Subject: Wheel gearmotor for a robot lawn mower

We supply drive units to a large maker of garden machines. Its next robot mower needs an electric gearmotor at each of its two driven wheels. We expect to deliver 40,000 a year, and one type has to serve left and right. The customer reopens the price every January and usually gets 3% off, so we must start at €17 complete and not depend on special bearings or seals.

The mower weighs 12 kg, with 5 kg on each 180 mm driven wheel. We need 3.0 N·m at 45 rpm, 4.5 N·m in short bursts, and 2.3 N·m for as long as a 30% bank lasts. Kerbs put 300 N across the shaft at the middle of the hub, 18.5 mm outside the chassis face, and 110 N along its axis. Design life is 2,000 hours.

The chassis exists. It has a 60 mm square pad with a 23 mm locating hole, 4 mm deep, and four M5 screws from the wheel side on a 55 mm circle, on the diagonals. The wheel has an 8 mm bore with one flat, 7 mm across, up to 26 mm long. Its shaft shoulder stands 31.5 mm outside the pad, followed by 14 mm of M5 thread. Inside, the bay is 150 mm deep. Beyond the first 25 mm a removable cover narrows it to a 45 mm round tunnel, with a 25 mm slot along the top for the lead. Mass limit: 550 g.

The wheel side gets rain, wet grass and splashing to IPX4. The inside is dry but reaches 40 °C.

The controller is fixed too: 22 V battery, three-phase driver limited to 2 A, 5 V supply and three Hall inputs. It brakes by shorting the phases. Allow 29 W at the rated point. Its socket takes a 2 × 4-way plug at 5 mm pitch, on at least 100 mm of lead.

The maker has casting, forging, sheet metal, welding, machining, gear cutting, grinding, heat treatment, plating, winding and electronics departments. It moulds plastics, rubber and metal powder, and buys from the usual catalogue suppliers.

## Design

**1. Start from the wheel, not the motor**

The rated output is 3.0 N·m × 4.71 rad/s = 14 W. The kerb load is harder on the structure: 300 N acts 18.5 mm outside the chassis face. Three cases size the unit: 3.0 N·m for the motor, 4.5 N·m for the teeth, and 300 N with 110 N at the tyre for the shaft and bearings.

**2. Stay inside the tunnel**

A worm drive would set the motor across the axis. The motor needs about 65 mm of length, and the tunnel is 45 mm wide. Offset spur gears would fit, but a last wheel of 15 mm radius carries 3.0 / 0.015 = 200 N on one mesh. Four planets on a 7.5 mm orbit carry 3.0 / 0.0075 / 8 = 50 N a mesh. I choose planetary stages in line with the motor.

**3. Trade motor length for gear stages**

Three 5:1 stages give 125:1, so the rotor turns at 5,625 rpm. At an estimated 65% efficiency it needs 3.0 / (125 × 0.65) = 37 mN·m, for which I allow a 30 mm stator stack.

- With 25:1 and 75% efficiency, the motor needs 160 mN·m. At the same torque per length, that is a 130 mm stack, which leaves no room for the gears.
- Two stages for 125:1 need 11.2:1 each. A 24 mm ring then leaves a sun of 2.35 mm pitch diameter, smaller than the 3 mm shaft end it must fit.

All stages share sun 12, planet 17 and ring 48 teeth, module 0.5. Seventeen teeth, not 18, let sun and planet both take a positive profile shift at the same 7.5 mm centre distance. The output and middle stages have four planets, because five of 9.8 mm diameter would collide. The input stage needs only three. Straight teeth drive equally both ways, which suits left and right.

**4. Spend steel only on the slow stage**

An output planet in acetal would see about 50 / (10 × 0.5 × 0.4) = 25 MPa at its roots, doubled by the notch and uneven sharing. That is too much when hot, so the output planets are case-hardened steel. Middle planets carry 12 N over 7.5 mm of shared width: 8 MPa, or 16 MPa doubled, and 24 MPa in the 4.5 N·m bursts. They and the input planets are moulded acetal. The €17 aim decides this, since it saves seven hobbed and ground gears a unit. The acetal planets' life is not shown: a middle tooth bends both ways some 76 million times in 2,000 hours. Hot acetal's fatigue limit must be checked first; if it is too low, these planets become steel.

The two inner carriers have the next sun in one piece. A hob could not run out beside the wider collar and disc, so these carriers are metal injection moulded. They float on their meshes and need no bearings.

**5. Let the gear case be the ring gears**

Separate steel rings need gear cutting and a housing. Two PA6-GF30 mouldings provide teeth, case and locating features together.

- The teeth have no draft. I hold one core to 8 mm of straight teeth, so two cores share the front ring's 10.9 mm.
- Pockets from both ends leave about 2.2 mm of nylon behind the tooth roots, to limit sink and distortion.
- The front ring's teeth take the output planets' 50 N a mesh, 75 N in bursts. Their strength and wear in warm, damp nylon have yet to be calculated; if they fall short, this ring needs steel teeth.
- Two tabs at each joint take the reaction. The flange joint is loaded most: at 4.5 N·m each tab there carries 4.5 / (2 × 0.0186) = 121 N, about 22 MPa on its side.
- Two M3 × 65 tie screws clamp the case. Their heads are sunk deep in the flange, so that this length reaches the motor bracket. Conical spring washers follow the nylon as it settles.

**6. Stop the wheel's kicks in the flange**

Two 608 bearings sit with centres 21 mm apart. The kick puts 300 × 45 / 21 = 643 N on the outer one, against a static rating of 1,370 N. With 110 N at the tyre as well, 90 mm off the axis, it carries (300 × 45 + 110 × 90) / 21 = 1,114 N. In the shaft, (300 × 24 + 110 × 90) / 50.3 then gives 340 MPa at that bearing. Doubled for the notch at the collar's root, 680 MPa is still well within hardened 420 stainless, which yields at about 1,300 MPa.

A hub 10 mm shorter would save depth and about 29 g. Its bearing centres would be only 11 mm apart, and the same two loads would put (300 × 35 + 110 × 90) / 11 = 1,855 N on the outer bearing, far past its rating.

An inward push passes from the shaft's collar through the outer bearing to a circlip. An outward pull relies on the output carrier's press fit. Even 100 MPa over 81 mm² at 0.1 friction holds 810 N.

Flange and motor bracket are die-cast aluminium, together about 105 g. Zinc would add about 150 g and break the mass limit.

**7. Keep water on the wheel side**

A 10 × 18 × 4 seal with a dust lip runs on a 10 mm ground collar. Its lips therefore pass clear over the 8 mm shaft, flat and thread. A 1.5 mm foam gasket sits in a 1 mm recess and is squeezed by a third. It surrounds the spigot and all screws. The chassis screws enter blind bosses, so water cannot follow their threads inside.

**8. Centre two thin cans on one stack**

One can would be some 65 mm deep at 34 mm diameter and need several draws. I use a rolled front shell and a drawn rear cup, both 0.8 mm steel. The stack spans their seam and centres both. Its 0.03 mm interference gives 206,000 × 0.03 / 32.4 = 190 MPa in the wall. Formed bores scatter by more than that, so retaining compound also fills both seats.

The motor has six slots and four poles. Its bonded neodymium ring runs with a 0.4 mm air gap. Two 625 bearings carry the rotor: the rear one is bonded, and the front one floats on a 20 N wave washer.

**9. Use all eight wires**

Three phases, 5 V, ground and three Hall signals fill the plug. The Hall latches, placed but not yet in the model as parts, face the end of the drive magnet, so no second magnet has to be timed. A finished harness plugs into the board and leaves through a rubber grommet that grips each wire. No wire remains for a temperature sensor. The controller's shorted phases do the braking.

**Making**

- Die cast and machined, A380: flange, bracket.
- Turned, hardened and ground, 420 stainless: both shafts.
- Turned, 11SMnPb30: bearing spacer, rotor core.
- Metal injection moulded, 16MnCr5: three carriers. The output carrier is broached for the shaft.
- Hobbed, case-hardened and bore-ground, 16MnCr5: output planets, pinion.
- Injection moulded: acetal planets, PA6-GF30 rings, PBT-GF30 insulators.
- Pressed sheet: DC01 shell and cup, 301 washers, M400-50A laminations.
- Other made parts: compression-moulded EPDM grommet, die-cut foam gasket, FR4 Hall board.
- Bought: bearings, seal, circlip, pins, screws, springs, magnet, wire, slot film, terminals, connectors, sleeve and labels. Bearings and seal are catalogue sizes.

**Assembly and service**

1. Weld the stack; add slot film, insulators and terminals; wind it and solder on the board.
2. Press and bond the stator into the shell, plug in the harness, then press and stake the bracket, which already holds the wave washer and front bearing.
3. Press in the rotor, fit the pinion while the shaft's rear end can be backed up, then bond on the rear cup.
4. Fit the outer bearing and circlip in the flange, then shaft, spacer, inner bearing, output carrier and seal.
5. Stack rings, greased planets, carriers and washers from the motor side.
6. Mesh the motor, tighten the tie screws, and add gasket and labels.

For service, the tie screws release the gear case; fit a new gasket afterwards. The bonded motor is replaced whole.

**Check against the brief**

- 3.0 N·m at 45 rpm: to be tested. An estimated 28 mN·m/A × 1.32 A × 125 × 0.65 gives 3.0 N·m, at about 19 V.
- 29 W: to be tested; 19 V × 1.32 A = 25 W.
- 4.5 N·m bursts: to be tested. At 2 A the same sum gives 4.55 N·m, almost no margin; a shortfall would call for more turns, within the 22 V.
- 2.3 N·m held on a bank, and 2,000 hours: to be tested hot. The driver must limit time at high current. The fixed controller is not known to do so, so protection in a lasting stall is not met: a lasting 2 A stall must be tested at 40 °C, and a winding that passes 155 °C needs a thermal cut-out in the Hall latches' 5 V feed, which leaves the phases connected. Whether the controller then stops the current, and can still brake, must be checked.
- 300 N across the shaft: met by calculation, with 643 N on the outer bearing, rated 1,370 N. With 110 N at the tyre as well: met by calculation, with 1,114 N.
- Depth: met, 146.3 of 150 mm. Tunnel: met, 40.2 of 45 mm at the widest, with the lead in the slot. Bosses end at 21 mm, and the tunnel starts at 25 mm.
- Mass: not yet shown. The estimate is about 515 g, only 35 g under the limit: to be weighed, with grease.
- Chassis, wheel and plug interfaces: met, with a 23 mm spigot, four M5 holes on 55 mm, an 8 mm shaft with a 7 mm flat, and 2 × 4 ways at 5 mm. Lead: met, about 125 mm for the 100 mm asked.
- IPX4: to be tested.
- One type for both sides: met.
- €17: not costed. Before release it must be, at 40,000 a year and with 3% off each January. Moulded gears and case, sheet cans and catalogue bearings serve it.

The main weak spot is side load at the tyre. There, 110 N adds 110 × 90 / 21 = 471 N to the outer bearing. With the 300 N kick, the rating is reached at a side load of (1,370 × 21 - 300 × 45) / 90 = 170 N. A tyre carrying 50 N should slide at about 40 N, but under a 300 N kick it holds to about 240 N. A side blow well above the brief's 110 N could therefore still dent the bearing's races. We must ask the buyer whether blows above 170 N occur; if so, the outer bearing has to be larger.

For the buyer: the model that follows has no thermal cut-out. We cannot release it until the motor has passed the stall test, with a cut-out if it needs one.

design.py (build123d, millimetres) builds the pieces and their assembly, and ends with product, the parts list, where each made piece names the folder of its shop programs. Its other words: bodies: what moves as one, the first standing still; joins: how the copies of a body hold; joints: a tree, each at 0 in the pose drawn; couples: gears, screws, belts and cables; cables: drawn only; order: each copy with the way it comes from, and how far; show: about six seconds of the product at work; stands: false if it is held, hung or bolted down; mounted: what a wall, door or bench holds; planet: wheels on a carrier; part_of: the larger machine; in_place: wound, tied or threaded where it sits; yearly: how many are made in a year; spec: the ratings, loads, sizes and flows of such a product; drives: what moves each axis; tools: tool points with their payload. Part 1 of 2:

FILE: design.py
"""Wheel gearmotor of a robot mower: a brushless motor with Hall sensors behind three planetary stages, 125 : 1.

Every piece is drawn about its own z axis, which is the motor's centre line; its y axis is the product's "up".
A size that ends in _AT is a station on that line: 0 is the mounting face, and the motor lies toward plus.
"""

import math

from build123d import *


CAN_PRESS, CARRIER_PRESS, PINION_PRESS, BEARING_PRESS = 0.03, 0.04, 0.015, 0.01  # interferences
SLIP, BEARING_SLIP = 0.03, 0.01  # play of a bonded seat, and of a floating bearing's
FLOAT = 0.1  # end play on each side of a planet or thrust washer
LEAD, BORE_LEAD = 0.3, 0.2  # lead-in chamfers; the second in the bores of gears
DIE_DRAFT, CORE_DRAFT, MOULD_DRAFT, PIN_DRAFT, BORE_DRAFT = 1.5, 2.8, 0.5, 0.6, 1

# Flange
PLATE, PLATE_T, PLATE_R = 60, 3, 5
AXIS_H = PLATE / 2
CASE_D, HUB_END, HUB_STEP = 40, 26, 0.3  # the hub steps in where the bosses end
BOSSES, BOSS_TURN, BOSS_CIRCLE, BOSS_D, BOSS_END = 4, 45, 55, 10.6, 21
WEB_R, ROOT_R = 1.7, 1.4
PAD_CIRCLE, PAD_D, PAD_END = 35, 9, 15.5
PANEL_W, PANEL_H, PANEL_Y, PANEL_DEEP = 10, 4, 25.2, 0.3
MOUNT_D, MOUNT_PITCH, MOUNT_CORE, MOUNT_THREAD, MOUNT_DEEP = 5, 0.8, 4.2, 12, 16  # blind M5 chassis holes
SPIGOT_D, SPIGOT_L = 23, 4  # enters the chassis wall
POCKET_IN, POCKET_OUT, POCKET_DEEP, POCKET_DRAFT, RIB_W = 14, 17.8, 21.5, 2.1, 3  # cored from the wheel side
GASKET_T, GASKET_SINK, GASKET_PLAY, KEY_HOLE = 1.5, 1, 0.3, 4  # the chassis squeezes the foam by a third
RIM_W, LAND_D = 2, 8.6  # a rim, and a land round each chassis hole, bear on the chassis
PILOT_D, PILOT_L, PILOT_PLAY, PILOT_ROOT = 26, 4, 0.1, 0.4  # centres a ring gear
TIES, TIE_CIRCLE, TIE_D, TIE_PITCH, TIE_L = 2, 33, 3, 0.5, 65  # M3 tie screws
TIE_CORE, TIE_HOLE, TIE_HEAD_AT = 2.5, 3.2, 14
CONE_D, CONE_T, CONE_H = 7, 0.6, 0.7  # DIN 6796 spring washer, 0.85 high when free: it follows the rings as they swell and settle
TIE_SINK_D, TIE_SINK = CONE_D + 0.2, TIE_HEAD_AT + CONE_H
TAB_W, TAB_L, TAB_IN, TAB_PLAY = 6.6, 2, 17.2, 0.1

# Output shaft and its bearings
SHAFT_D, SHAFT_OUT, STUD_D, STUD_L, STUD_PITCH = 8, 31.5, 5, 14, 0.8
SHAFT_EDGE, STUD_EDGE, SEAT_EDGE = 0.5, 0.6, 0.5
FLAT_AF, WHEEL_FLAT_L = 7, 26  # drive flats for the wheel and the output carrier
BEARING_608 = dict(bore=8, outside=22, width=7, inner=12.5, ball=4)
BEARING_625 = dict(bore=5, outside=16, width=5, inner=8.5, ball=2.8)
SEAT_D, FREE_SEAT_D = BEARING_608["outside"] - BEARING_PRESS, BEARING_608["outside"] + BEARING_SLIP
OUTER_BEARING_AT = 2  # it is held both ways, and the inner bearing floats
SPACER_AT = OUTER_BEARING_AT + BEARING_608["width"]
INNER_BEARING_AT = HUB_END + PILOT_L - BEARING_608["width"]
SPACER_D, SPACER_BORE, SPACER_L = 11.5, 8.1, INNER_BEARING_AT - SPACER_AT  # between the inner rings
BORE_CLIP_T, BORE_GROOVE_D, BORE_GROOVE_W = 1, 23, 1.1  # DIN 472 22 x 1
SEAL_D, SEAL_W, SHOULDER_D = 18, 4, 15.5  # one shoulder stops both the seal and the outer bearing
SEAL_AT = SEAT_EDGE - SPIGOT_L
COLLAR_D, COLLAR_ROOT, RAMP_ANGLE = 10, 0.3, 30  # the seal's track and its lead-in to DIN 3760; the lips clear flat and thread
RAMP_AT = WHEEL_FLAT_L - SHAFT_OUT + 0.1

# Gear train: stage 1 lies at the motor, stage 3 at the wheel
MODULE, PRESSURE_ANGLE, THINNING = 0.5, 20, 0.04
SUN_TEETH, PLANET_TEETH, RING_TEETH = 12, 17, 48
ORBIT, SUN_SHIFT, PLANET_SHIFT, RING_SHIFT = 7.5, 0.3, 0.26, -0.17  # with these shifts both meshes have one centre distance
RING_TIP_D, RING_ROOT_D, RING_ROOT_ROUND, RING_LEAD = 23.1, 25.1, 0.13, 0.4
ROOT_RISE, FULL_ROOT_RISE = 0.1, 0.25  # height of a tooth gap's round floor; in acetal it runs into the flanks without a corner
STAGE_RATIO = 1 + RING_TEETH / SUN_TEETH
PLANETS, FACE = {1: 3, 2: 4, 3: 4}, {1: 6, 2: 8, 3: 10}
CARRIER_D, CARRIER_T, CARRIER_HOLE, CARRIER_HOLE_R = 22.6, 4, 3, 8
SUN_HOLE, SUN_COLLAR_D, SUN_SHORT = 2, 8.2, 0.5  # a sun stops short of the next carrier
CARRIER_HUB_D, CARRIER_HUB_L = 10.8, 1
PIN_D, PIN_HOLE, PLANET_BORE = 4, 3.97, {1: 4.15, 2: 4.15, 3: 4.05}
GATE_WELL_W, GATE_WELL_R, GATE_WELL_DEEP = 1.6, 2.7, 0.6  # keeps a moulded planet's gate under its thrust face
WASHER_IN, WASHER_T, END_WASHER_D = 8.4, 0.5, 25.7
CARRIER_AT, PLANET_AT, WASHER_AT = {3: HUB_END + PILOT_L + CARRIER_HUB_L}, {}, {}
for stage in (3, 2, 1):
    PLANET_AT[stage] = CARRIER_AT[stage] + CARRIER_T + FLOAT
    WASHER_AT[stage] = PLANET_AT[stage] + FACE[stage] + FLOAT
    CARRIER_AT[stage - 1] = WASHER_AT[stage] + WASHER_T + FLOAT
STACK_END = CARRIER_AT.pop(0)
SHAFT_END = CARRIER_AT[3] + CARRIER_T
CARRIER_FLAT_AT = CARRIER_AT[3] - CARRIER_HUB_L - LEAD

# Ring gears
REAR_RING_AT, ADAPTER_AT = 45.5, 74.5
FRONT_RING_L, REAR_RING_L = REAR_RING_AT - HUB_END, ADAPTER_AT - REAR_RING_AT
CORING_IN, CORING_OUT, CORING_WEB, TIE_LUG_W = 14.8, 17.15, 2, 7  # pockets from both ends keep the walls even
FRONT_CORING, REAR_CORING = dict(count=16, rib=1.6, turn=180 / 16), dict(count=8, rib=2.4, turn=0)
KNOBS, KNOB_D, KNOB_L = 4, 2.2, 2  # knobs on the rear ring's ribs centre it in the front ring's pockets
BAND_OVER = 0.5  # a band of ring teeth passes its planets by as much as they can float
STRAIGHT_L = 8  # the most that one core carries of teeth without draft

# Adapter, the motor's front bracket
ADAPTER_RIM, ADAPTER_L, ADAPTER_D = 2.7, 6.5, 37
SCALLOP_R, SCALLOP_CIRCLE = 4.2, 41.4
RELIEFS = ((8, 40), (60, 120), (140, 172))  # between these angles, and opposite, the rim is cut back
ADAPTER_PILOT_L = ADAPTER_AT - STACK_END
ADAPTER_FLOOR, ADAPTER_SPIGOT_L, ADAPTER_HOLE = 1.5, 10, 12
WELL_D, WELL_AF, SPIGOT_AF = 28.8, 25.8, 29.4
ROTOR_SEAT_D = BEARING_625["outside"] + BEARING_SLIP

# Motor can
CAN_D = 34
CAN_T = 0.8
CAN_BORE = CAN_D - 2 * CAN_T
SHELL_AT, SHELL_L, CUP_L = ADAPTER_AT + ADAPTER_L, 34, 26
CUP_AT = SHELL_AT + SHELL_L
CUP_R, CUP_BOSS_L, CUP_BOSS_R = 1.6, 5, 0.4
DIMPLE_D, DIMPLE_H = 10, 0.3  # the boss's floor clears the turning inner ring
SEAM_EDGE = 0.2  # the two rims' chamfers make a vee at the seam
MOUTH_EASE, MOUTH_L = 0.2, 0.6  # both rims lead the stack in
SEAM_NOTCHES, SEAM_NOTCH_W, SEAM_NOTCH_DEEP, SEAM_NOTCH_R, SEAM_NOTCH_ANGLE = 5, 5.5, 0.9, 0.4, 70
SPOT_D, SPOT_DEEP, SPOT_BACK, SPOT_ANGLE = 1.3, 0.45, 2.5, 100
STAKE_W, STAKE_L, STAKE_DEEP = 5, 1.2, 0.4  # the shell's edge is staked in at each scallop
STAKE_GROOVE_D = CAN_BORE - 2 * STAKE_DEEP
STOPS, STOP_TURN, STOP_D, STOP_H = 4, 52, 2.5, 0.4  # pegs, struck before the stator goes in, clock and stop it
NOTCH_W, NOTCH_L, NOTCH_R = 13, 6.5, 1
GROMMET_W, GROMMET_L, GROMMET_R, GROMMET_LIP = 15.2, 7.8, 2, 1.1
WINDOW_W, WINDOW_L, WINDOW_FROM = 10.4, 3.8, 1.3
THROAT_IN, THROAT_OUT = 14, 16.6  # the rubber grips each wire between these heights
LABEL_W, LABEL_ARC, LABEL_T, LABEL_R = 12, 118, 0.08, 0.8
LABELS = ((93.5, 7), (119.5, -3))  # station and turn

# Stator: six slots
SLOTS, LAMINATIONS, LAMINATION_T, STATOR_AT = 6, 60, 0.5, 103.5
STATOR_L = LAMINATIONS * LAMINATION_T
STATOR_D, STATOR_BORE, YOKE_R = CAN_BORE + CAN_PRESS, 16.8, 14
TOOTH_W, SHOE_BACK, SLOT_MOUTH, SLOT_CORNER, WELD_GROOVE_R = 3.6, 9.1, 2.2, 0.3, 0.6
KEY_W, KEY_R, KEY_L, KEY_PLAY = 2.4, 15.2, 2, 0.1  # two notches in the rim take the insulators' pegs
LINER_T, LINER_BEND, LINER_OVER, LINER_LIP, LINER_ARC = 0.25, 0.3, 0.9, 2, 36
END_T, GUIDE_H, GUIDE_R, INSULATOR_D, INSULATOR_BORE = 1, 3, 14.8, 32.2, 17
POST_D, POST_H, POST_R, SOCKET_D, TERMINAL_R = 1.8, 5.7, 14.7, 2.6, 14.3
TERMINAL_D, TERMINAL_L, TERMINAL_SUNK = 0.8, 7, 2.2
COIL_FROM, COIL_DEEP, COIL_BUILD = 9.5, 3.8, 3

# Hall board
BOARD_D, BOARD_HOLE, BOARD_T, TERMINAL_HOLE = 31.4, 9, 1, 1
BOARD_AT = STATOR_AT - POST_H - BOARD_T
HALL_R, HALL_ANGLES = 7.8, (195, 255, 315)  # the latches face the drive magnet's end, 15 degrees off the teeth, as a delta winding needs
HEADER_CENTRE, HEADER_PITCH, HEADER_PIN, HEADER_TAIL = (-1, 8.5), 2, 0.5, 2.3
HEADER_L, HEADER_W, HEADER_H, HEADER_FLOOR = 10.6, 6.3, 6, 1.5
BOARD_PLUG_L, BOARD_PLUG_W, BOARD_PLUG_H, BOARD_PLUG_NOSE = 8.8, 4.5, 5.8, 0.7
BARB_W, BARB_L, BARB_H, BARB_AT = 2, 1.2, 0.45, -5.1  # the plug's catch, in a window of the header's wall

# Rotor: four poles
ROTOR_SHAFT_D, ROTOR_COLLAR_D, JOURNAL_D, NOSE_D, PINION_L = 6, 7.5, BEARING_625["bore"], 3, 7
CENTRE_D = 2  # 60 degree centre hole in the shaft's rear end
MAGNET_D, MAGNET_BORE, MAGNET_L, MAGNET_AT, GLUE_GAP = 16, 12, 34, 100, 0.08  # it stands out of the stack toward the latches
CORE_D, CORE_RIM_D, CORE_RIM_L = MAGNET_BORE - GLUE_GAP, 14, 1.5
WAVE_OUT, WAVE_IN, WAVE_T, WAVE_H = 15.6, 12.8, 0.2, 0.9  # its working height; free, it stands 1.9 high
PINION_AT = PLANET_AT[1] + 4 * FLOAT
WAVE_AT = STACK_END + ADAPTER_FLOOR
FRONT_BEARING_AT = WAVE_AT + WAVE_H
REAR_BEARING_AT = CUP_AT + CUP_L + CUP_BOSS_L - CAN_T - BEARING_625["width"]

# Harness
PHASE_D, SIGNAL_D, MAGNET_WIRE_D = 1.5, 1.25, 0.28
SLEEVE_D, SLEEVE_BORE, SLEEVE_L = 5.8, 5.2, 19
SLEEVE = Plane((60.5, -24.5, AXIS_H + 52.5), x_dir=(0.96, 0.2, 0.2), z_dir=(0.28, -0.75, -0.594))
WAIST = Plane((71.6, -52, AXIS_H + 29.5), x_dir=(0.96, 0.15, 0.12), z_dir=(0.2, -0.76, -0.65))
PLUG = Location((75, -70, 45), (128, 17, -4))
WAYS, WAY_PITCH, SILO, CAVITY = 4, 5, 4.4, 3.7
PLUG_W, PLUG_H, PLUG_BODY, PLUG_L = 11, 21, 5, 15.5
CONTACT_D, CONTACT_L, CONTACT_SUNK = 2.6, 10.5, 3.5

# Each wire: its job, finish and diameter; its place in the grommet and on the board; four points of its loop; its place in the sleeve; its way in the plug
WIRES = [
    ("HALL_A", "#1c8a70", SIGNAL_D, (0, 0), [(74.4, -2.6, 31), (64.5, -1.7, 44.4), (58.2, -4.1, 52.4), (59.8, -15.9, 54.3)], (1.75, 0.6), (0, 1)),
    ("HALL_C", "#1d5c94", SIGNAL_D, (1, 0), [(74.8, -1.3, 31.9), (63.8, -0.1, 45.5), (56.5, -4, 53.6), (55.9, -13.2, 54.3)], (-1.85, -0.25), (0, 0)),
    ("GND", "#5a3c30", SIGNAL_D, (0, 1), [(74.6, 0.4, 30.7), (63.9, 1.5, 43.9), (55.6, -1.3, 51.3), (55.5, -10.7, 52)], (-0.05, -1.85), (1, 3)),
    ("HALL_B", "#d2bc38", SIGNAL_D, (1, 1), [(76.8, 0.6, 34), (67.8, 0, 45.8), (59.7, -1.9, 54.6), (57.4, -13.7, 55.1)], (-0.2, -0.05), (0, 2)),
    ("+5V", "#d8603a", SIGNAL_D, (0, 2), [(75.6, 2.6, 28.9), (66, 3.9, 41.9), (55.1, 1.2, 50.6), (53.8, -10, 51.8)], (-1.3, -1.4), (0, 3)),
    ("V", "#e4e2d4", PHASE_D, (1, 2), [(76.6, 2.6, 32.3), (68.8, 3.2, 45.8), (61.4, -0.2, 56.7), (59.5, -13.8, 58.2)], (0.5, 1.55), (1, 1)),
    ("U", "#161616", PHASE_D, (0, 3), [(76, 4.2, 29.8), (67.7, 2.8, 44.1), (59.8, -2, 57.2), (57.4, -14, 57.7)], (-1.15, 1.15), (1, 0)),
    ("W", "#a8202c", PHASE_D, (1, 3), [(78.3, 4.2, 30.7), (69.9, 5.1, 43.1), (58, 2.1, 52.8), (58.2, -9.8, 53.2)], (1.2, -1), (1, 2)),
]

BELOW = (Align.CENTER, Align.CENTER, Align.MAX)
ABOVE = (Align.CENTER, Align.CENTER, Align.MIN)


def slope(degrees):
    return math.tan(math.radians(degrees))


def polar(radius, degrees):
    return radius * math.cos(math.radians(degrees)), radius * math.sin(math.radians(degrees))


def spaced(count, first=0):
    """Angles evenly round a circle."""
    return [first + 360 * k / count for k in range(count)]


def level(z):
    return Plane.XY.offset(z)


def half_section(*corners):
    """A section to revolve about z, from corners (radius, z) or (radius, z, fillet)."""
    with BuildSketch(Plane.XZ) as section:
        with BuildLine():
            Polyline(*[corner[:2] for corner in corners], close=True)
        make_face()
        for r, z, radius in (corner for corner in corners if len(corner) == 3):
            fillet(section.vertices().sort_by_distance((r, z))[0], radius)
    return section.sketch


def annulus(outside, bore, z=0):
    with BuildSketch(level(z)) as ring:
        Circle(outside / 2)
        Circle(bore / 2, mode=Mode.SUBTRACT)
    return ring.sketch


def drafted(sketch, depth, degrees, radius=0):
    """The sketch drawn along z by depth, its walls leaning in by the draft and its far end rounded by radius."""
    start = Plane(sketch.faces()[0].center(), z_dir=(0, 0, math.copysign(1, depth)))
    bodies = []
    for face in sketch.faces():
        with BuildPart() as body:
            extrude(face, amount=abs(depth), dir=start.z_dir)
            draft([wall for wall in body.faces() if abs(wall.normal_at().Z) < 0.5], start, degrees)
            if radius:
                fillet(body.edges().group_by(Axis(start.origin, start.z_dir))[-1], radius)
        bodies.append(body.part)
    return bodies


def involute_teeth(teeth, shift, thinning, tip_d, root_d, z=0, crest=0, rise=ROOT_RISE):
    """The outline of a spur gear, with a tooth along x; the last of a tooth's height, crest, is rounded."""
    pitch_r, alpha = MODULE * teeth / 2, math.radians(PRESSURE_ANGLE)
    base_r = pitch_r * math.cos(alpha)
    thick = MODULE * (math.pi / 2 + 2 * shift * math.tan(alpha)) - thinning

    def half_angle(r):
        roll = math.acos(min(base_r / r, 1))
        return math.degrees(thick / (2 * pitch_r) + math.tan(alpha) - alpha - math.tan(roll) + roll)

    tip, root = tip_d / 2 - crest, root_d / 2
    foot = root + (rise if root < base_r else 0)
    start = max(base_r, foot)
    middle = (start + tip) / 2
    with BuildSketch(level(z)) as gear:
        with BuildLine():
            for k in range(teeth):
                centre, step = 360 * k / teeth, 360 / teeth
                for side in (-1, 1):
                    flank = lambda r: polar(r, centre + side * half_angle(r))
                    ThreePointArc(flank(start), flank(middle), flank(tip))
                    if start > foot:
                        Line(flank(foot), flank(start))
                ThreePointArc(polar(tip, centre - half_angle(tip)), polar(tip + crest, centre), flank(tip))
                ThreePointArc(flank(foot), polar(root, centre + step / 2), polar(foot, centre + step - half_angle(foot)))
        make_face()
    return gear.sketch


def tip_diameter(teeth, shift):
    return MODULE * (teeth + 2 + 2 * shift)


def spur_gear(teeth, shift, z=0, rise=ROOT_RISE):
    tip_d = tip_diameter(teeth, shift)
    return involute_teeth(teeth, shift, THINNING, tip_d, tip_d - 4.5 * MODULE, z, rise=rise)


def ring_gaps(z):
    """The room inside a ring gear; a gap points along x."""
    return involute_teeth(RING_TEETH, RING_SHIFT, -THINNING, RING_ROOT_D, RING_TIP_D, z, RING_ROOT_ROUND)


def tooth_chamfer(teeth, shift, z, way):
    """What is turned off the teeth's ends at z, so that they slide into mesh."""
    tip = tip_diameter(teeth, shift) / 2
    return half_section((tip - LEAD, z), (tip + LEAD, z), (tip + LEAD, z + 2 * LEAD * way))


def tabs(z, outside, play=0):
    """The two tabs that key one length of the case to the next; with play, their notches."""
    with BuildSketch(level(z)) as pair:
        Circle(outside / 2)
        Circle(TAB_IN - play, mode=Mode.SUBTRACT)
        Rectangle(TAB_W + 2 * play, 2 * outside, mode=Mode.INTERSECT)
    return pair.sketch


def pilot_section(z, length):
    """The cast pilot that centres a ring gear, standing on the face at z."""
    r, under = PILOT_D / 2, z - math.copysign(1, length)
    tip = r - abs(length) * slope(CORE_DRAFT)
    return half_section((0, under), (r + 1, under), (r + 1, z), (r, z, PILOT_ROOT), (tip, z + length, 0.6), (0, z + length))


def gasket_seat(play=0):
    """The recess between the rim and the lands, less play all round."""
    inset = RIM_W + play
    with BuildSketch() as seat:
        RectangleRounded(PLATE - 2 * inset, PLATE - 2 * inset, PLATE_R - inset)
        with PolarLocations(BOSS_CIRCLE / 2, BOSSES, BOSS_TURN):
            Circle(LAND_D / 2 + play, mode=Mode.SUBTRACT)
    return seat.sketch


def hub_foot():
    """The hub and the four bosses where they leave the plate, joined by waisted webs."""
    hub = CASE_D / 2 + HUB_STEP + (HUB_END - PLATE_T) * slope(DIE_DRAFT)
    boss = BOSS_D / 2 + (BOSS_END - PLATE_T) * slope(DIE_DRAFT)
    far, to_hub, to_boss = BOSS_CIRCLE / 2, hub + WEB_R, boss + WEB_R
    along = (to_hub**2 - to_boss**2 + far**2) / (2 * far)
    across = math.sqrt(to_hub**2 - along**2)
    with BuildSketch(level(PLATE_T)) as foot:
        with BuildLine():
            for angle in spaced(BOSSES, BOSS_TURN):
                spot = lambda x, y, more=0: Vector(x, y).rotate(Axis.Z, angle + more)
                on_hub = lambda side, more=0: spot(along * hub / to_hub, side * across * hub / to_hub, more)
                on_boss = lambda side: spot(far + (along - far) * boss / to_boss, side * across * boss / to_boss)
                for side in (-1, 1):
                    ThreePointArc(on_hub(side), spot(along, side * (across - WEB_R)), on_boss(side))
                ThreePointArc(on_boss(-1), spot(far + boss, 0), on_boss(1))
                ThreePointArc(on_hub(1), spot(hub, 0, 180 / BOSSES), on_hub(-1, 360 / BOSSES))
        make_face()
    return foot.sketch


def make_flange_body():
    """The flange without its bore and holes."""
    with BuildPart() as flange:
        with BuildSketch():
            RectangleRounded(PLATE, PLATE, PLATE_R)
        extrude(amount=PLATE_T, taper=DIE_DRAFT)
        fillet(flange.edges().group_by(Axis.Z)[-1], 0.5)
        extrude(hub_foot(), amount=BOSS_END - PLATE_T, dir=(0, 0, 1), taper=DIE_DRAFT)
        fillet(flange.faces().filter_by(Plane.XY).filter_by_position(Axis.Z, PLATE_T - 0.1, PLATE_T + 0.1)[0].inner_wires()[0].edges(), ROOT_R)
        # Past the bosses the hub goes on alone, into the tunnel
        with Locations(level(BOSS_END)):
            Cone(CASE_D / 2 + (HUB_END - BOSS_END) * slope(DIE_DRAFT), CASE_D / 2, HUB_END - BOSS_END, align=ABOVE)
        # Pads behind the tie screws' heads
        with PolarLocations(PAD_CIRCLE / 2, TIES):
            add(make_pad())
        # Sunk panel for the founder's mark
        with BuildSketch(level(PLATE_T), mode=Mode.PRIVATE) as panel:
            with Locations((0, PANEL_Y)):
                RectangleRounded(PANEL_W, PANEL_H, 0.8)
        add(drafted(panel.sketch, -PANEL_DEEP, 20), mode=Mode.SUBTRACT)
        # Pilot for the front ring, and notches for its tabs
        revolve(pilot_section(HUB_END, PILOT_L), Axis.Z)
        add(drafted(tabs(HUB_END, CASE_D + 3, 1.5 * TAB_PLAY), -TAB_L - TAB_PLAY, DIE_DRAFT), mode=Mode.SUBTRACT)
        # Wheel side: gasket recess, spigot and pockets
        add(drafted(gasket_seat(), GASKET_SINK, 10), mode=Mode.SUBTRACT)
        spigot_tip = SPIGOT_D / 2 - SPIGOT_L * slope(2)
        revolve(half_section((0, GASKET_SINK), (SPIGOT_D / 2, GASKET_SINK), (spigot_tip, -SPIGOT_L, 0.5), (0, -SPIGOT_L)), Axis.Z)
        with BuildSketch(level(GASKET_SINK), mode=Mode.PRIVATE) as pockets:
            Circle(POCKET_OUT)
            Circle(POCKET_IN, mode=Mode.SUBTRACT)
            Rectangle(RIB_W, CASE_D, mode=Mode.SUBTRACT)
            Rectangle(CASE_D, TIE_SINK_D + RIB_W, mode=Mode.SUBTRACT)
            fillet(pockets.vertices(), 1.5)
        add(drafted(pockets.sketch, POCKET_DEEP, POCKET_DRAFT, 0.4), mode=Mode.SUBTRACT)
    return flange.part


def make_pad():
    r = PAD_D / 2
    with BuildPart() as pad:
        revolve(half_section((0, 1), (r + 1.5, 1), (r + 1.5, PLATE_T), (r + 0.3, PLATE_T, 0.9), (r - 0.1, PAD_END, 0.5), (0, PAD_END)), Axis.Z)
    return pad.part


def make_blind_hole(thread_d, thread_deep, core_d, deep):
    """A tapped hole along z, ending in the drill's point."""
    with BuildPart() as hole:
        revolve(half_section((0, 0), (thread_d / 2 + LEAD, 0), (thread_d / 2, LEAD), (thread_d / 2, thread_deep), (core_d / 2, thread_deep),
                             (core_d / 2, deep), (0, deep + core_d / 2 * slope(20))), Axis.Z)
    return hole.part


def make_flange():
    seal, shoulder, seat, free = SEAL_D / 2, SHOULDER_D / 2, SEAT_D / 2, FREE_SEAT_D / 2
    floor, top = SEAL_AT + SEAL_W, HUB_END + PILOT_L
    with BuildPart() as flange:
        add(make_flange_body())
        # The seal's seat, the shoulder, the outer bearing's seat, its circlip's groove and the inner bearing's seat
        revolve(half_section((0, -SPIGOT_L), (seal + SEAT_EDGE, -SPIGOT_L), (seal, SEAL_AT), (seal, floor), (shoulder, floor), (shoulder, OUTER_BEARING_AT),
                             (seat, OUTER_BEARING_AT), (seat, SPACER_AT), (free, SPACER_AT), (free, top - LEAD), (free + LEAD, top), (0, top)),
                Axis.Z, mode=Mode.SUBTRACT)
        with Locations(level(SPACER_AT)):
            Cylinder(BORE_GROOVE_D / 2, BORE_GROOVE_W, align=ABOVE, mode=Mode.SUBTRACT)
        with PolarLocations(BOSS_CIRCLE / 2, BOSSES, BOSS_TURN):
            add(make_blind_hole(MOUNT_D, MOUNT_THREAD, MOUNT_CORE, MOUNT_DEEP), mode=Mode.SUBTRACT)
        with PolarLocations(TIE_CIRCLE / 2, TIES):
            Cylinder(TIE_SINK_D / 2, TIE_SINK, align=ABOVE, mode=Mode.SUBTRACT)
            Cylinder(TIE_HOLE / 2, HUB_END, align=ABOVE, mode=Mode.SUBTRACT)
    return flange.part


def make_gasket():
    """It rings the spigot and all six screws."""
    with BuildPart() as gasket:
        with BuildSketch():
            add(gasket_seat(GASKET_PLAY))
            Circle(SPIGOT_D / 2, mode=Mode.SUBTRACT)
            with PolarLocations(TIE_CIRCLE / 2, TIES):
                Circle(KEY_HOLE / 2, mode=Mode.SUBTRACT)
        extrude(amount=GASKET_T)
    return gasket.part


COLLAR_AT = RAMP_AT + (COLLAR_D - SHAFT_D) / 2 / slope(RAMP_ANGLE)


def make_output_shaft():
    r, collar, stud, tip = SHAFT_D / 2, COLLAR_D / 2, STUD_D / 2, -SHAFT_OUT - STUD_L
    with BuildPart() as shaft:
        revolve(half_section((0, tip), (stud - STUD_EDGE, tip), (stud, tip + STUD_EDGE), (stud, -SHAFT_OUT), (r - SHAFT_EDGE, -SHAFT_OUT),
                             (r, SHAFT_EDGE - SHAFT_OUT), (r, RAMP_AT), (collar, COLLAR_AT), (collar, OUTER_BEARING_AT), (r, OUTER_BEARING_AT, COLLAR_ROOT),
                             (r, SHAFT_END - SHAFT_EDGE), (r - SHAFT_EDGE, SHAFT_END), (0, SHAFT_END)), Axis.Z)
        for start, length in ((-SHAFT_OUT, WHEEL_FLAT_L), (CARRIER_FLAT_AT, SHAFT_END - CARRIER_FLAT_AT)):
            with Locations((0, r - FLAT_AF, start)):
                Box(SHAFT_D, r, length, align=(Align.CENTER, Align.MAX, Align.MIN), mode=Mode.SUBTRACT)
    return shaft.part


def make_bearing_spacer():
    return make_tube(SPACER_D, SPACER_BORE, SPACER_L, LEAD)


def carrier_plate(stage):
    """A carrier's disc, with the holes for its pins and holes that lighten it and hold grease."""
    with BuildSketch() as plate:
        Circle(CARRIER_D / 2)
        with PolarLocations(ORBIT, PLANETS[stage]):
            Circle(PIN_HOLE / 2, mode=Mode.SUBTRACT)
        with PolarLocations(CARRIER_HOLE_R, PLANETS[stage], 180 / PLANETS[stage]):
            Circle(CARRIER_HOLE / 2, mode=Mode.SUBTRACT)
    return plate.sketch


def carrier_bore(z):
    """The output carrier's hole: a press fit on the shaft, with its flat."""
    with BuildSketch(level(z)) as bore:
        Circle((SHAFT_D - CARRIER_PRESS) / 2)
        with Locations((0, SHAFT_D / 2 - FLAT_AF)):
            Rectangle(SHAFT_D, SHAFT_D, align=(Align.CENTER, Align.MAX), mode=Mode.SUBTRACT)
    return bore.sketch


def make_output_carrier():
    with BuildPart() as carrier:
        extrude(carrier_plate(3), amount=CARRIER_T)
        Cylinder(CARRIER_HUB_D / 2, CARRIER_HUB_L, align=BELOW)
        extrude(carrier_bore(-CARRIER_HUB_L), amount=CARRIER_HUB_L + CARRIER_T, mode=Mode.SUBTRACT)
        chamfer(carrier.faces().sort_by(Axis.Z)[0].inner_wires()[0].edges(), LEAD)
    return carrier.part


def make_cored_hole(d, length):
    """Two core pins that meet half way."""
    r, wide = d / 2, d / 2 + length / 2 * slope(PIN_DRAFT)
    with BuildPart() as hole:
        revolve(half_section((0, 0), (wide, 0), (r, length / 2), (wide, length), (0, length)), Axis.Z)
    return hole.part


def make_sun_carrier(stage):
    """Its collar centres a thrust washer, and its sun drives the next stage."""
    sun_l = CARRIER_AT[stage] - PLANET_AT[stage + 1] - SUN_SHORT
    with BuildPart() as carrier:
        extrude(carrier_plate(stage), amount=CARRIER_T)
        Cylinder(SUN_COLLAR_D / 2, FLOAT + WASHER_T, align=BELOW)
        chamfer(carrier.edges().group_by(Axis.Z)[0], LEAD)
        extrude(spur_gear(SUN_TEETH, SUN_SHIFT), amount=sun_l, dir=(0, 0, -1))
        revolve(tooth_chamfer(SUN_TEETH, SUN_SHIFT, -sun_l, 1), Axis.Z, mode=Mode.SUBTRACT)
        with Locations(level(-sun_l)):
            add(make_cored_hole(SUN_HOLE, sun_l + CARRIER_T), mode=Mode.SUBTRACT)
    return carrier.part


def make_first_carrier():
    return make_sun_carrier(1)


def make_second_carrier():
    return make_sun_carrier(2)


def make_gear(teeth, shift, width, bore, rise=ROOT_RISE):
    with BuildPart() as gear:
        extrude(spur_gear(teeth, shift, rise=rise), amount=width, dir=(0, 0, 1))
        r, edge = bore / 2, BORE_LEAD
        revolve(half_section((0, 0), (r + edge, 0), (r, edge), (r, width - edge), (r + edge, width), (0, width)), Axis.Z, mode=Mode.SUBTRACT)
        for z, way in ((0, 1), (width, -1)):
            revolve(tooth_chamfer(teeth, shift, z, way), Axis.Z, mode=Mode.SUBTRACT)
    return gear.part


def make_pinion():
    return make_gear(SUN_TEETH, SUN_SHIFT, PINION_L, NOSE_D)


def make_output_planet():
    return make_gear(PLANET_TEETH, PLANET_SHIFT, FACE[3], PLANET_BORE[3])


def make_moulded_planet(stage):
    """The gate's well lies under a tooth and opens into the bore; the planet runs either way up."""
    with BuildPart() as planet:
        add(make_gear(PLANET_TEETH, PLANET_SHIFT, FACE[stage], PLANET_BORE[stage], FULL_ROOT_RISE))
        with BuildSketch(level(FACE[stage])):
            SlotCenterPoint((GATE_WELL_R / 2, 0), (GATE_WELL_R, 0), GATE_WELL_W)
        extrude(amount=-GATE_WELL_DEEP, mode=Mode.SUBTRACT)
    return planet.part


def make_middle_planet():
    return make_moulded_planet(2)


def make_input_planet():
    return make_moulded_planet(1)


def make_thrust_washer():
    return make_tube(CARRIER_D, WASHER_IN, WASHER_T)


def make_end_washer():
    """The rear ring's mouth centres it, and it is shut in between the teeth and the adapter."""
    return make_tube(END_WASHER_D, WASHER_IN, WASHER_T)


WAIST_D = CASE_D - 2 * FRONT_RING_L * slope(MOULD_DRAFT)  # where the two rings meet
FRONT_BAND = PLANET_AT[3] - BAND_OVER - HUB_END
LAND_AT = PLANET_AT[2] + FACE[2] + BAND_OVER - REAR_RING_AT
MIDDLE_BAND = (LAND_AT - STRAIGHT_L, LAND_AT)
INPUT_BAND = (PLANET_AT[1] - BAND_OVER - 2 * FLOAT - REAR_RING_AT, WASHER_AT[1] - REAR_RING_AT)


def ring_mouth(z, floor):
    """The plain bore from a ring's end face at z to its teeth."""
    r = (PILOT_D + PILOT_PLAY) / 2
    return half_section((0, z), (r + LEAD, z), (r, z + math.copysign(LEAD, floor - z)), (r - abs(floor - z) * slope(BORE_DRAFT), floor), (0, floor))


def make_tooth_band(entry, end):
    """The room in a band of straight ring teeth; the planets come in at entry, over chamfered tips."""
    tip, way = RING_TIP_D / 2, math.copysign(1, end - entry)
    with BuildPart() as band:
        extrude(ring_gaps(entry), amount=abs(end - entry), dir=(0, 0, way))
        revolve(half_section((tip - RING_LEAD, entry), (tip + RING_LEAD, entry), (tip - RING_LEAD, entry + 2 * RING_LEAD * way)), Axis.Z)
    return band.part


def wall_pockets(length, count, rib, turn):
    """Ribbed pockets in a ring's wall, from both ends to a web; the lugs round the tie screws stay solid."""
    bodies = []
    for z, way in ((0, 1), (length, -1)):
        with BuildSketch(level(z)) as pockets:
            Circle(CORING_OUT)
            Circle(CORING_IN, mode=Mode.SUBTRACT)
            with PolarLocations(0, count, turn):
                Rectangle(CASE_D, rib, align=(Align.MIN, Align.CENTER), mode=Mode.SUBTRACT)
            Rectangle(CASE_D, TIE_LUG_W, mode=Mode.SUBTRACT)
            fillet(pockets.vertices(), 0.6)
        bodies += drafted(pockets.sketch, way * (length - CORING_WEB) / 2, PIN_DRAFT)
    return bodies


def make_front_ring():
    coring = wall_pockets(FRONT_RING_L, **FRONT_CORING)
    with BuildPart() as ring:
        Cone(CASE_D / 2, WAIST_D / 2, FRONT_RING_L, align=ABOVE)
        extrude(tabs(0, CASE_D), amount=-TAB_L)
        extrude(tabs(FRONT_RING_L, CASE_D + 1, TAB_PLAY), amount=-TAB_L - TAB_PLAY, mode=Mode.SUBTRACT)
        revolve(ring_mouth(0, FRONT_BAND), Axis.Z, mode=Mode.SUBTRACT)
        with PolarLocations(TIE_CIRCLE / 2, TIES):
            add(make_cored_hole(TIE_HOLE, FRONT_RING_L), mode=Mode.SUBTRACT)
        add(coring, mode=Mode.SUBTRACT)
        add(make_tooth_band(FRONT_RING_L, FRONT_BAND), mode=Mode.SUBTRACT)
    return ring.part


def make_rear_ring():
    land, land_r = INPUT_BAND[0] - MIDDLE_BAND[1], RING_TIP_D / 2 - 0.02
    coring = wall_pockets(REAR_RING_L, **REAR_CORING)
    with BuildPart() as ring:
        Cone(WAIST_D / 2, WAIST_D / 2 + REAR_RING_L * slope(MOULD_DRAFT), REAR_RING_L, align=ABOVE)
        add(drafted(tabs(0, WAIST_D), -TAB_L, PIN_DRAFT))
        with PolarLocations((CORING_IN + CORING_OUT) / 2, KNOBS, BOSS_TURN):
            Cylinder(KNOB_D / 2, KNOB_L, align=BELOW)
        chamfer(ring.edges().group_by(Axis.Z)[0].filter_by(lambda edge: edge.is_closed), LEAD)
        extrude(tabs(REAR_RING_L, CASE_D + 1, TAB_PLAY), amount=-TAB_L - TAB_PLAY, mode=Mode.SUBTRACT)
        revolve(ring_mouth(0, MIDDLE_BAND[0]), Axis.Z, mode=Mode.SUBTRACT)
        revolve(ring_mouth(REAR_RING_L, INPUT_BAND[1]), Axis.Z, mode=Mode.SUBTRACT)
        # The first carrier turns in the land between the two bands of teeth
        with Locations(level(MIDDLE_BAND[1])):
            Cone(land_r, land_r - land * slope(BORE_DRAFT), land, align=ABOVE, mode=Mode.SUBTRACT)
        with PolarLocations(TIE_CIRCLE / 2, TIES):
            add(make_cored_hole(TIE_HOLE, REAR_RING_L), mode=Mode.SUBTRACT)
        add(coring, mode=Mode.SUBTRACT)
        for entry, end in (MIDDLE_BAND, INPUT_BAND[::-1]):
            add(make_tooth_band(entry, end), mode=Mode.SUBTRACT)
    return ring.part


ADAPTER_SEAT = WAVE_AT - ADAPTER_AT
WELL_FLOOR = ADAPTER_SEAT + WAVE_H + BEARING_625["width"] + 0.5


def make_adapter_body(stock=0):
    """The adapter without its bores, groove and tapped holes; stock is left on the spigot."""
    top = ADAPTER_L + ADAPTER_SPIGOT_L
    spigot, lean = STATOR_D / 2 + stock, slope(2)
    with BuildPart() as adapter:
        Cone(CASE_D / 2, CASE_D / 2 - ADAPTER_L * lean, ADAPTER_L, align=ABOVE)
        with BuildSketch(level(ADAPTER_L), mode=Mode.PRIVATE) as reliefs:
            for start, end in RELIEFS:
                for turn in (0, 180):
                    Polygon((0, 0), polar(CASE_D, turn + start), polar(CASE_D, turn + end), align=None)
            Circle(ADAPTER_D / 2 - 0.1, mode=Mode.SUBTRACT)
        add(drafted(reliefs.sketch, ADAPTER_RIM - ADAPTER_L, 2.5), mode=Mode.SUBTRACT)
        with PolarLocations(SCALLOP_CIRCLE / 2, BOSSES, BOSS_TURN):
            Cone(SCALLOP_R - ADAPTER_L * lean, SCALLOP_R, ADAPTER_L, align=ABOVE, mode=Mode.SUBTRACT)
        # Gear side: pilot and tabs
        revolve(pilot_section(0, -ADAPTER_PILOT_L), Axis.Z)
        add(drafted(tabs(0, CASE_D), -TAB_L, 2))
        # Motor side: the shell's spigot, with flats by the tie screws and a gap for the grommet
        nose = [(spigot - ADAPTER_SPIGOT_L * slope(1), top)] if stock else [(spigot, top - LEAD), (spigot - LEAD, top)]
        revolve(half_section((0, ADAPTER_L), (spigot, ADAPTER_L), *nose, (0, top)), Axis.Z)
        with BuildSketch(level(top), mode=Mode.PRIVATE) as gaps:
            with PolarLocations(SPIGOT_AF / 2, TIES):
                Rectangle(4, CAN_D / 2, align=(Align.MIN, Align.CENTER))
            Rectangle(GROMMET_W + 0.8, CASE_D, align=(Align.CENTER, Align.MIN))
        add(drafted(gaps.sketch, -ADAPTER_SPIGOT_L, DIE_DRAFT), mode=Mode.SUBTRACT)
        # The well behind the bearing's seat, flattened beside the tapped holes
        with BuildSketch(level(top), mode=Mode.PRIVATE) as well:
            Circle(WELL_D / 2)
            Rectangle(WELL_AF, WELL_D + 1, mode=Mode.INTERSECT)
            fillet(well.vertices(), 3)
        add(drafted(well.sketch, WELL_FLOOR - top, 2.2, 0.8), mode=Mode.SUBTRACT)
    return adapter.part


def make_adapter():
    seat = ROTOR_SEAT_D / 2
    with BuildPart() as adapter:
        add(make_adapter_body())
        revolve(half_section((0, ADAPTER_SEAT), (seat, ADAPTER_SEAT), (seat, WELL_FLOOR - LEAD), (seat + LEAD, WELL_FLOOR),
                             (0, WELL_FLOOR)), Axis.Z, mode=Mode.SUBTRACT)
        Cylinder(ADAPTER_HOLE / 2, ADAPTER_PILOT_L, align=BELOW, mode=Mode.SUBTRACT)
        extrude(annulus(CAN_D, STAKE_GROOVE_D, ADAPTER_L), amount=STAKE_L, mode=Mode.SUBTRACT)
        with PolarLocations(TIE_CIRCLE / 2, TIES):
            Cylinder(TIE_D / 2, ADAPTER_L, align=ABOVE, mode=Mode.SUBTRACT)
    return adapter.part


def make_wall_cut(width, length, radius):
    """A rounded window through the can's wall toward +y, its sides square to the sheet; width is measured round the wall."""
    spread = math.tan(width / (CAN_D - CAN_T))
    with BuildPart() as cut:
        for y in (CAN_D / 2 - 3, CAN_D / 2 + 1):
            with BuildSketch(Plane.XZ.offset(-y)):
                RectangleRounded(2 * y * spread, length, radius)
        loft()
    return cut.part


def rim_relief(z, way):
    """What is turned off a rim at z: a lead-in inside, and half of the seam's vee outside."""
    bore, r = CAN_BORE / 2, CAN_D / 2
    return (half_section((bore + MOUTH_EASE, z), (bore - MOUTH_EASE, z), (bore - MOUTH_EASE, z + 2 * MOUTH_L * way))
            + half_section((r - SEAM_EDGE, z), (r + SEAM_EDGE, z), (r + SEAM_EDGE, z + 2 * SEAM_EDGE * way)))


def make_shell_blank():
    """The front shell before it is staked."""
    with BuildPart() as shell:
        extrude(annulus(CAN_D, CAN_BORE), amount=SHELL_L)  # rolled, with a welded seam underneath
        revolve(rim_relief(SHELL_L, -1), Axis.Z, mode=Mode.SUBTRACT)
        add(make_wall_cut(NOTCH_W, 2 * NOTCH_L, NOTCH_R), mode=Mode.SUBTRACT)
        with Locations(level(SHELL_L)), PolarLocations(0, SEAM_NOTCHES, SEAM_NOTCH_ANGLE - 90):
            add(make_wall_cut(SEAM_NOTCH_W, 2 * SEAM_NOTCH_DEEP, SEAM_NOTCH_R), mode=Mode.SUBTRACT)
    return shell.part


def make_stop_peg(d):
    """The patch that a round punch moves in from the diameter d; it lies about x."""
    with BuildPart() as patch:
        with BuildSketch(Plane.YZ):
            with Locations((0, STATOR_AT - SHELL_AT - STOP_D / 2)):
                Circle(STOP_D / 2)
        extrude(amount=CAN_D)
        extrude(annulus(d, d - 2 * STOP_H), amount=SHELL_L, mode=Mode.INTERSECT)
    return patch.part


def make_stake(d):
    """The patch of the front edge that a staking punch moves in from the diameter d; it lies about x."""
    r, arc = d / 2, math.degrees(2 * STAKE_W / CAN_D)
    with BuildPart() as patch:
        revolve(half_section((r, 0), (r, STAKE_L), (r - STAKE_DEEP, STAKE_L), (r - STAKE_DEEP, 0)), Axis.Z, arc)
    return patch.part.rotate(Axis.Z, -arc / 2)


def make_front_shell():
    with BuildPart() as shell:
        add(make_shell_blank())
        # Pegs against the stack's front face
        with PolarLocations(0, STOPS, STOP_TURN):
            add(make_stop_peg(CAN_BORE))
            add(make_stop_peg(CAN_D), mode=Mode.SUBTRACT)
        # Stakes into the adapter's groove
        with PolarLocations(0, BOSSES, BOSS_TURN):
            add(make_stake(CAN_BORE))
            add(make_stake(CAN_D), mode=Mode.SUBTRACT)
        # A punch mark by the seam
        with Locations(Plane((*polar(CAN_D / 2, SPOT_ANGLE), SHELL_L - SPOT_BACK), z_dir=(*polar(1, SPOT_ANGLE), 0))):
            Cone(0, SPOT_D / 2, SPOT_DEEP, align=BELOW, mode=Mode.SUBTRACT)
    return shell.part


def cup_line(out):
    """The rear cup's inside (out = 0) or outside (out = CAN_T), from its rim to its axis."""
    wall, boss = CAN_BORE / 2 + out, (BEARING_625["outside"] + SLIP) / 2 + out
    end = CUP_L - CAN_T + out
    floor = end + CUP_BOSS_L
    return [(wall, 0), (wall, end, CUP_R + out), (boss, end, CUP_BOSS_R + CAN_T - out), (boss, floor, CUP_BOSS_R + out),
            (DIMPLE_D / 2 + 1, floor, 1 + CAN_T - out), (DIMPLE_D / 2, floor + DIMPLE_H, 1 + out), (0, floor + DIMPLE_H)]


def make_rear_cup():
    with BuildPart() as cup:
        revolve(half_section(*cup_line(CAN_T), *reversed(cup_line(0))), Axis.Z)
        revolve(rim_relief(0, 1), Axis.Z, mode=Mode.SUBTRACT)
    return cup.part


def header_way(row, column):
    """The middle of one way of the board's connector; row 0 lies nearer the shaft."""
    return HEADER_CENTRE[0] + (column - (WAYS - 1) / 2) * HEADER_PITCH, HEADER_CENTRE[1] + (row - 0.5) * HEADER_PITCH


def throat_way(row, column):
    """Where that way's wire passes the grommet: across, and along the axis from the shell's edge."""
    return header_way(row, column)[0], WINDOW_FROM + 1 + row * (WINDOW_L - 2)


def make_grommet_core():
    """The window, and under it a hole for each wire."""
    with BuildPart() as core:
        with BuildSketch(Plane.XZ.offset(-THROAT_OUT)):
            with Locations((0, WINDOW_FROM + WINDOW_L / 2)):
                RectangleRounded(WINDOW_W, WINDOW_L, 1)
        extrude(amount=-CAN_D)
        with BuildSketch(Plane.XZ.offset(-THROAT_IN)):
            for _, _, d, place, *_ in WIRES:
                with Locations(throat_way(*place)):
                    Circle(d / 2)  # drawn as the wire stretches it
        extrude(amount=THROAT_IN - THROAT_OUT)
    return core.part


def make_grommet():
    r, bore = CAN_D / 2, CAN_BORE / 2
    with BuildPart() as grommet:
        with BuildSketch(Plane.XZ):
            RectangleRounded(GROMMET_W, 2 * GROMMET_L, GROMMET_R)
        extrude(amount=-CAN_D)
        extrude(annulus(2 * (r + GROMMET_LIP), 2 * (bore - GROMMET_LIP)), amount=GROMMET_L, mode=Mode.INTERSECT)
        with Locations((0, THROAT_IN, 0)):
            Box(WINDOW_W + 2, THROAT_OUT - THROAT_IN, NOTCH_L, align=(Align.CENTER, Align.MIN, Align.MIN))
        add(make_shell_blank(), mode=Mode.SUBTRACT)  # the groove for the notch's edge
        add(make_grommet_core(), mode=Mode.SUBTRACT)
    return grommet.part


def make_label():
    with BuildPart() as label:
        with BuildSketch(Plane.XZ.rotated((0, 0, 90 - LABEL_ARC / 2))):
            with Locations((CAN_D / 2, 0)):
                Rectangle(LABEL_T, LABEL_W, align=Align.MIN)
        revolve(axis=Axis.Z, revolution_arc=LABEL_ARC)
        fillet(label.edges().sort_by(SortBy.LENGTH)[:4], LABEL_R)
    return label.part


SLOT_ANGLES, TOOTH_ANGLES = spaced(SLOTS), spaced(SLOTS, 180 / SLOTS)
KEY_ANGLES = TOOTH_ANGLES[1::3]
WELD_ANGLES = [angle for angle in TOOTH_ANGLES if angle not in KEY_ANGLES]


def slotted_disc(outside, bore):
    """A disc with the stator's bore, six slots and their mouths."""
    with BuildSketch() as slots:
        Circle(YOKE_R)
        with PolarLocations(0, SLOTS, TOOTH_ANGLES[0]):
            Rectangle(STATOR_D / 2, TOOTH_W, align=(Align.MIN, Align.CENTER), mode=Mode.SUBTRACT)
        RegularPolygon(SHOE_BACK, SLOTS, major_radius=False, mode=Mode.SUBTRACT)
        with PolarLocations(0, SLOTS):
            Rectangle(YOKE_R - 2, SLOT_MOUTH, align=(Align.MIN, Align.CENTER))
        Circle(bore / 2)
    with BuildSketch() as disc:
        Circle(outside / 2)
        add(slots.sketch, mode=Mode.SUBTRACT)
        fillet([v for v in disc.vertices() if math.hypot(v.X, v.Y) < YOKE_R + 0.1], SLOT_CORNER)
    return disc.sketch


def lamination_outline():
    with BuildSketch() as sheet:
        add(slotted_disc(STATOR_D, STATOR_BORE))
        with Locations(*[polar(STATOR_D / 2, angle) for angle in WELD_ANGLES]):
            Circle(WELD_GROOVE_R, mode=Mode.SUBTRACT)  # the stack's laser welds lie in these grooves
        with PolarLocations(KEY_R, len(KEY_ANGLES), KEY_ANGLES[0]):
            RectangleRounded(KEY_W, KEY_W, SLOT_CORNER, align=(Align.MIN, Align.CENTER), mode=Mode.SUBTRACT)
    return sheet.sketch


def make_lamination():
    with BuildPart() as lamination:
        extrude(lamination_outline(), amount=LAMINATION_T, dir=(0, 0, 1))
    return lamination.part

def make_slot_liner():
    """Film that lines the slot at x from lip to lip; z = 0 is the stack's front face."""
    tooth, fold = TOOTH_ANGLES[0], LINER_BEND + LINER_T / 2
    shoe, side, yoke = SHOE_BACK + LINER_T / 2, (TOOTH_W + LINER_T) / 2, YOKE_R - LINER_T / 2 - 0.02
    reach, rise = polar(1, tooth - LINER_ARC / 2)
    corners = ((shoe, TOOTH_W / 2 + LINER_LIP), (shoe, side), ((yoke - side * rise) / reach, side))
    upper = [Vector(along, -across).rotate(Axis.Z, tooth) for along, across in corners]
    apex = (yoke / math.cos(math.radians(LINER_ARC / 2)), 0)
    with BuildPart() as liner:
        with BuildSketch(level(-LINER_OVER)):
            with BuildLine():
                FilletPolyline(*upper, apex, *[(p.X, -p.Y) for p in reversed(upper)], radius=[fold, fold, yoke, fold, fold])
            trace(line_width=LINER_T)
        extrude(amount=STATOR_L + 2 * LINER_OVER, dir=(0, 0, 1))
    return liner.part


def make_insulator():
    """An end cap of the stack: it lies on z = 0, and its chamfered rim leads the stack into the can."""
    top = END_T + GUIDE_H
    with BuildPart() as insulator:
        extrude(slotted_disc(INSULATOR_D, INSULATOR_BORE), amount=END_T, dir=(0, 0, 1))
        chamfer(insulator.faces().sort_by(Axis.Z)[-1].outer_wire().edges(), LEAD)
        # Notches that pass the shell's pegs, and pegs that enter the stack's notches
        with PolarLocations(CAN_BORE / 2 - STOP_H - KEY_PLAY, STOPS, 180 - STOP_TURN):
            Box(1, STOP_D + 2 * KEY_PLAY, END_T, align=(Align.MIN, Align.CENTER, Align.MIN), mode=Mode.SUBTRACT)
        with BuildSketch():
            with PolarLocations(KEY_R + KEY_PLAY / 2, len(KEY_ANGLES), KEY_ANGLES[0]):
                RectangleRounded(KEY_W, KEY_W - KEY_PLAY, SLOT_CORNER, align=(Align.MIN, Align.CENTER))
            Circle(INSULATOR_D / 2, mode=Mode.INTERSECT)
        extrude(amount=-KEY_L)
        # An inner and an outer guide keep the end turns in their beds, and the liners in their slots
        with BuildSketch(level(END_T)):
            RegularPolygon(SHOE_BACK + LINER_T, SLOTS, major_radius=False)
            Circle(INSULATOR_BORE / 2, mode=Mode.SUBTRACT)
            with PolarLocations(0, SLOTS):
                Rectangle(YOKE_R - 2, SLOT_MOUTH + 2 * SLOT_CORNER, align=(Align.MIN, Align.CENTER), mode=Mode.SUBTRACT)
            add(annulus(2 * GUIDE_R, 2 * (YOKE_R - LINER_T)))
            with PolarLocations(TERMINAL_R, SLOTS):
                Circle(SOCKET_D / 2)
        extrude(amount=GUIDE_H, dir=(0, 0, 1))
        # Posts for the board, and sockets for the terminal pins
        with Locations(level(END_T)), PolarLocations(POST_R, SLOTS // 2, TOOTH_ANGLES[0]):
            Cone(POST_D / 2, POST_D / 2 - 0.05, POST_H - END_T, align=ABOVE)
        with Locations(level(top)), PolarLocations(TERMINAL_R, SLOTS):
            Cylinder(TERMINAL_D / 2, TERMINAL_SUNK, align=BELOW, mode=Mode.SUBTRACT)
    return insulator.part


def make_coil():
    """The turns round the tooth that points along x; z = 0 is the stack's front face."""
    # The turns are drawn as one body
    wide, long = TOOTH_W + 2 * LINER_T, STATOR_L + 2 * END_T
    with BuildPart() as coil:
        with BuildSketch(Plane.YZ.offset(COIL_FROM)):
            with Locations((0, STATOR_L / 2)):
                RectangleRounded(wide + 2 * COIL_BUILD, long + 2 * COIL_BUILD, COIL_BUILD)
                Rectangle(wide, long, mode=Mode.SUBTRACT)
        extrude(amount=COIL_DEEP)
        Cylinder(YOKE_R - LINER_T - 0.1, 3 * STATOR_L, mode=Mode.INTERSECT)
        # The winding needle's way, in the middle of each slot
        with PolarLocations(0, 2, -180 / SLOTS, 720 / SLOTS):
            Box(CAN_D, SLOT_MOUTH / 2, 3 * STATOR_L, mode=Mode.SUBTRACT)
    return coil.part


def make_pin(d, length, edge):
    with BuildPart() as pin:
        Cylinder(d / 2, length, align=ABOVE)
        chamfer(pin.edges().filter_by(GeomType.CIRCLE), edge)
    return pin.part


def make_terminal_pin():
    return make_pin(TERMINAL_D, TERMINAL_L, 0.15)


def make_planet_pin(stage):
    return make_pin(PIN_D, CARRIER_T + FACE[stage], LEAD)


def make_hall_board():
    with BuildPart() as board:
        with BuildSketch():
            Circle(BOARD_D / 2)
            Circle(BOARD_HOLE / 2, mode=Mode.SUBTRACT)
            with PolarLocations(TERMINAL_R, SLOTS):
                Circle(TERMINAL_HOLE / 2, mode=Mode.SUBTRACT)
        extrude(amount=BOARD_T)
    return board.part


HEADER_WAYS = [Pos(header_way(row, column)) * Rot(0, 0, 180 * (1 - row)) for row in (0, 1) for column in range(WAYS)]


def make_header_pin():
    """A square post; its tail lies on the board's pad, along y."""
    with BuildPart() as pin:
        Box(HEADER_PIN, HEADER_PIN, HEADER_H - HEADER_PIN, align=BELOW)
        Box(HEADER_PIN, HEADER_TAIL, HEADER_PIN, align=(Align.CENTER, Align.MIN, Align.MAX))
    return pin.part


def make_board_contact():
    """A crimp contact that grips a post."""
    with BuildPart() as contact:
        with Locations(level(-HEADER_FLOOR - BOARD_PLUG_NOSE)):
            Box(PHASE_D, PHASE_D, HEADER_H - HEADER_FLOOR - BOARD_PLUG_NOSE, align=BELOW)
        add(make_header_pin(), mode=Mode.SUBTRACT)
    return contact.part


def make_board_socket():
    """A shrouded header that hangs under the board's face z = 0."""
    with BuildPart() as socket:
        with Locations(HEADER_CENTRE):
            Box(HEADER_L, HEADER_W, HEADER_H, align=BELOW)
        with Locations((*HEADER_CENTRE, -HEADER_FLOOR)):
            Box(BOARD_PLUG_L + 0.2, BOARD_PLUG_W + 0.2, HEADER_H, align=BELOW, mode=Mode.SUBTRACT)
            Box(2, HEADER_W, HEADER_H, align=(Align.CENTER, Align.MIN, Align.MAX), mode=Mode.SUBTRACT)  # keyway
        with Locations((*HEADER_CENTRE, BARB_AT - 0.05)):
            Box(BARB_W + 0.2, HEADER_W, BARB_L + 0.1, align=(Align.CENTER, Align.MAX, Align.MIN), mode=Mode.SUBTRACT)
        with Locations(*HEADER_WAYS):
            add(make_header_pin(), mode=Mode.SUBTRACT)
    return socket.part


def make_board_plug():
    """Drawn as it sits in the socket."""
    with BuildPart() as plug:
        with Locations((*HEADER_CENTRE, -HEADER_FLOOR)):
            Box(BOARD_PLUG_L, BOARD_PLUG_W, BOARD_PLUG_H, align=BELOW)
            chamfer(plug.edges().group_by(Axis.Z)[-1], LEAD)
            Box(1.8, HEADER_W / 2, BOARD_PLUG_H, align=(Align.CENTER, Align.MIN, Align.MAX))  # key
        side = HEADER_CENTRE[1] - BOARD_PLUG_W / 2
        with BuildSketch(Plane.YZ.offset(HEADER_CENTRE[0])):
            Polygon((side, BARB_AT + BARB_L), (side - BARB_H, BARB_AT), (side, BARB_AT), align=None)
        extrude(amount=BARB_W / 2, both=True)
        with Locations(*HEADER_WAYS):
            Box(HEADER_PIN + 0.2, HEADER_PIN + 0.2, HEADER_H, align=BELOW, mode=Mode.SUBTRACT)
            with Locations(level(-HEADER_FLOOR - BOARD_PLUG_NOSE)):
                Box(PHASE_D, PHASE_D, BOARD_PLUG_H, align=BELOW, mode=Mode.SUBTRACT)
    return plug.part


ROTOR_NOSE = PINION_L
ROTOR_FRONT = FRONT_BEARING_AT + BEARING_625["width"] - PINION_AT
ROTOR_SHOULDER = MAGNET_AT - PINION_AT
ROTOR_REAR = REAR_BEARING_AT - PINION_AT
ROTOR_L = ROTOR_REAR + BEARING_625["width"]


def make_rotor_shaft():
    """Its collar stops the front bearing at one end and the core at the other."""
    nose, journal, collar, r = (NOSE_D + PINION_PRESS) / 2, JOURNAL_D / 2, ROTOR_COLLAR_D / 2, (ROTOR_SHAFT_D - SLIP) / 2
    with BuildPart() as shaft:
        revolve(half_section((0, 0), (nose - LEAD, 0), (nose, LEAD), (nose, ROTOR_NOSE), (journal - LEAD, ROTOR_NOSE), (journal, ROTOR_NOSE + LEAD),
                             (journal, ROTOR_FRONT), (collar, ROTOR_FRONT), (collar, ROTOR_SHOULDER), (r, ROTOR_SHOULDER), (r, ROTOR_REAR),
                             (journal, ROTOR_REAR), (journal, ROTOR_L - LEAD), (journal - LEAD, ROTOR_L),
                             (CENTRE_D / 2, ROTOR_L), (0, ROTOR_L - CENTRE_D / 2 / slope(30))), Axis.Z)
    return shaft.part


def make_tube(outside, bore, length, edge=0):
    with BuildPart() as tube:
        extrude(annulus(outside, bore), amount=length)
        if edge:
            chamfer(tube.edges().filter_by(GeomType.CIRCLE), edge)
    return tube.part
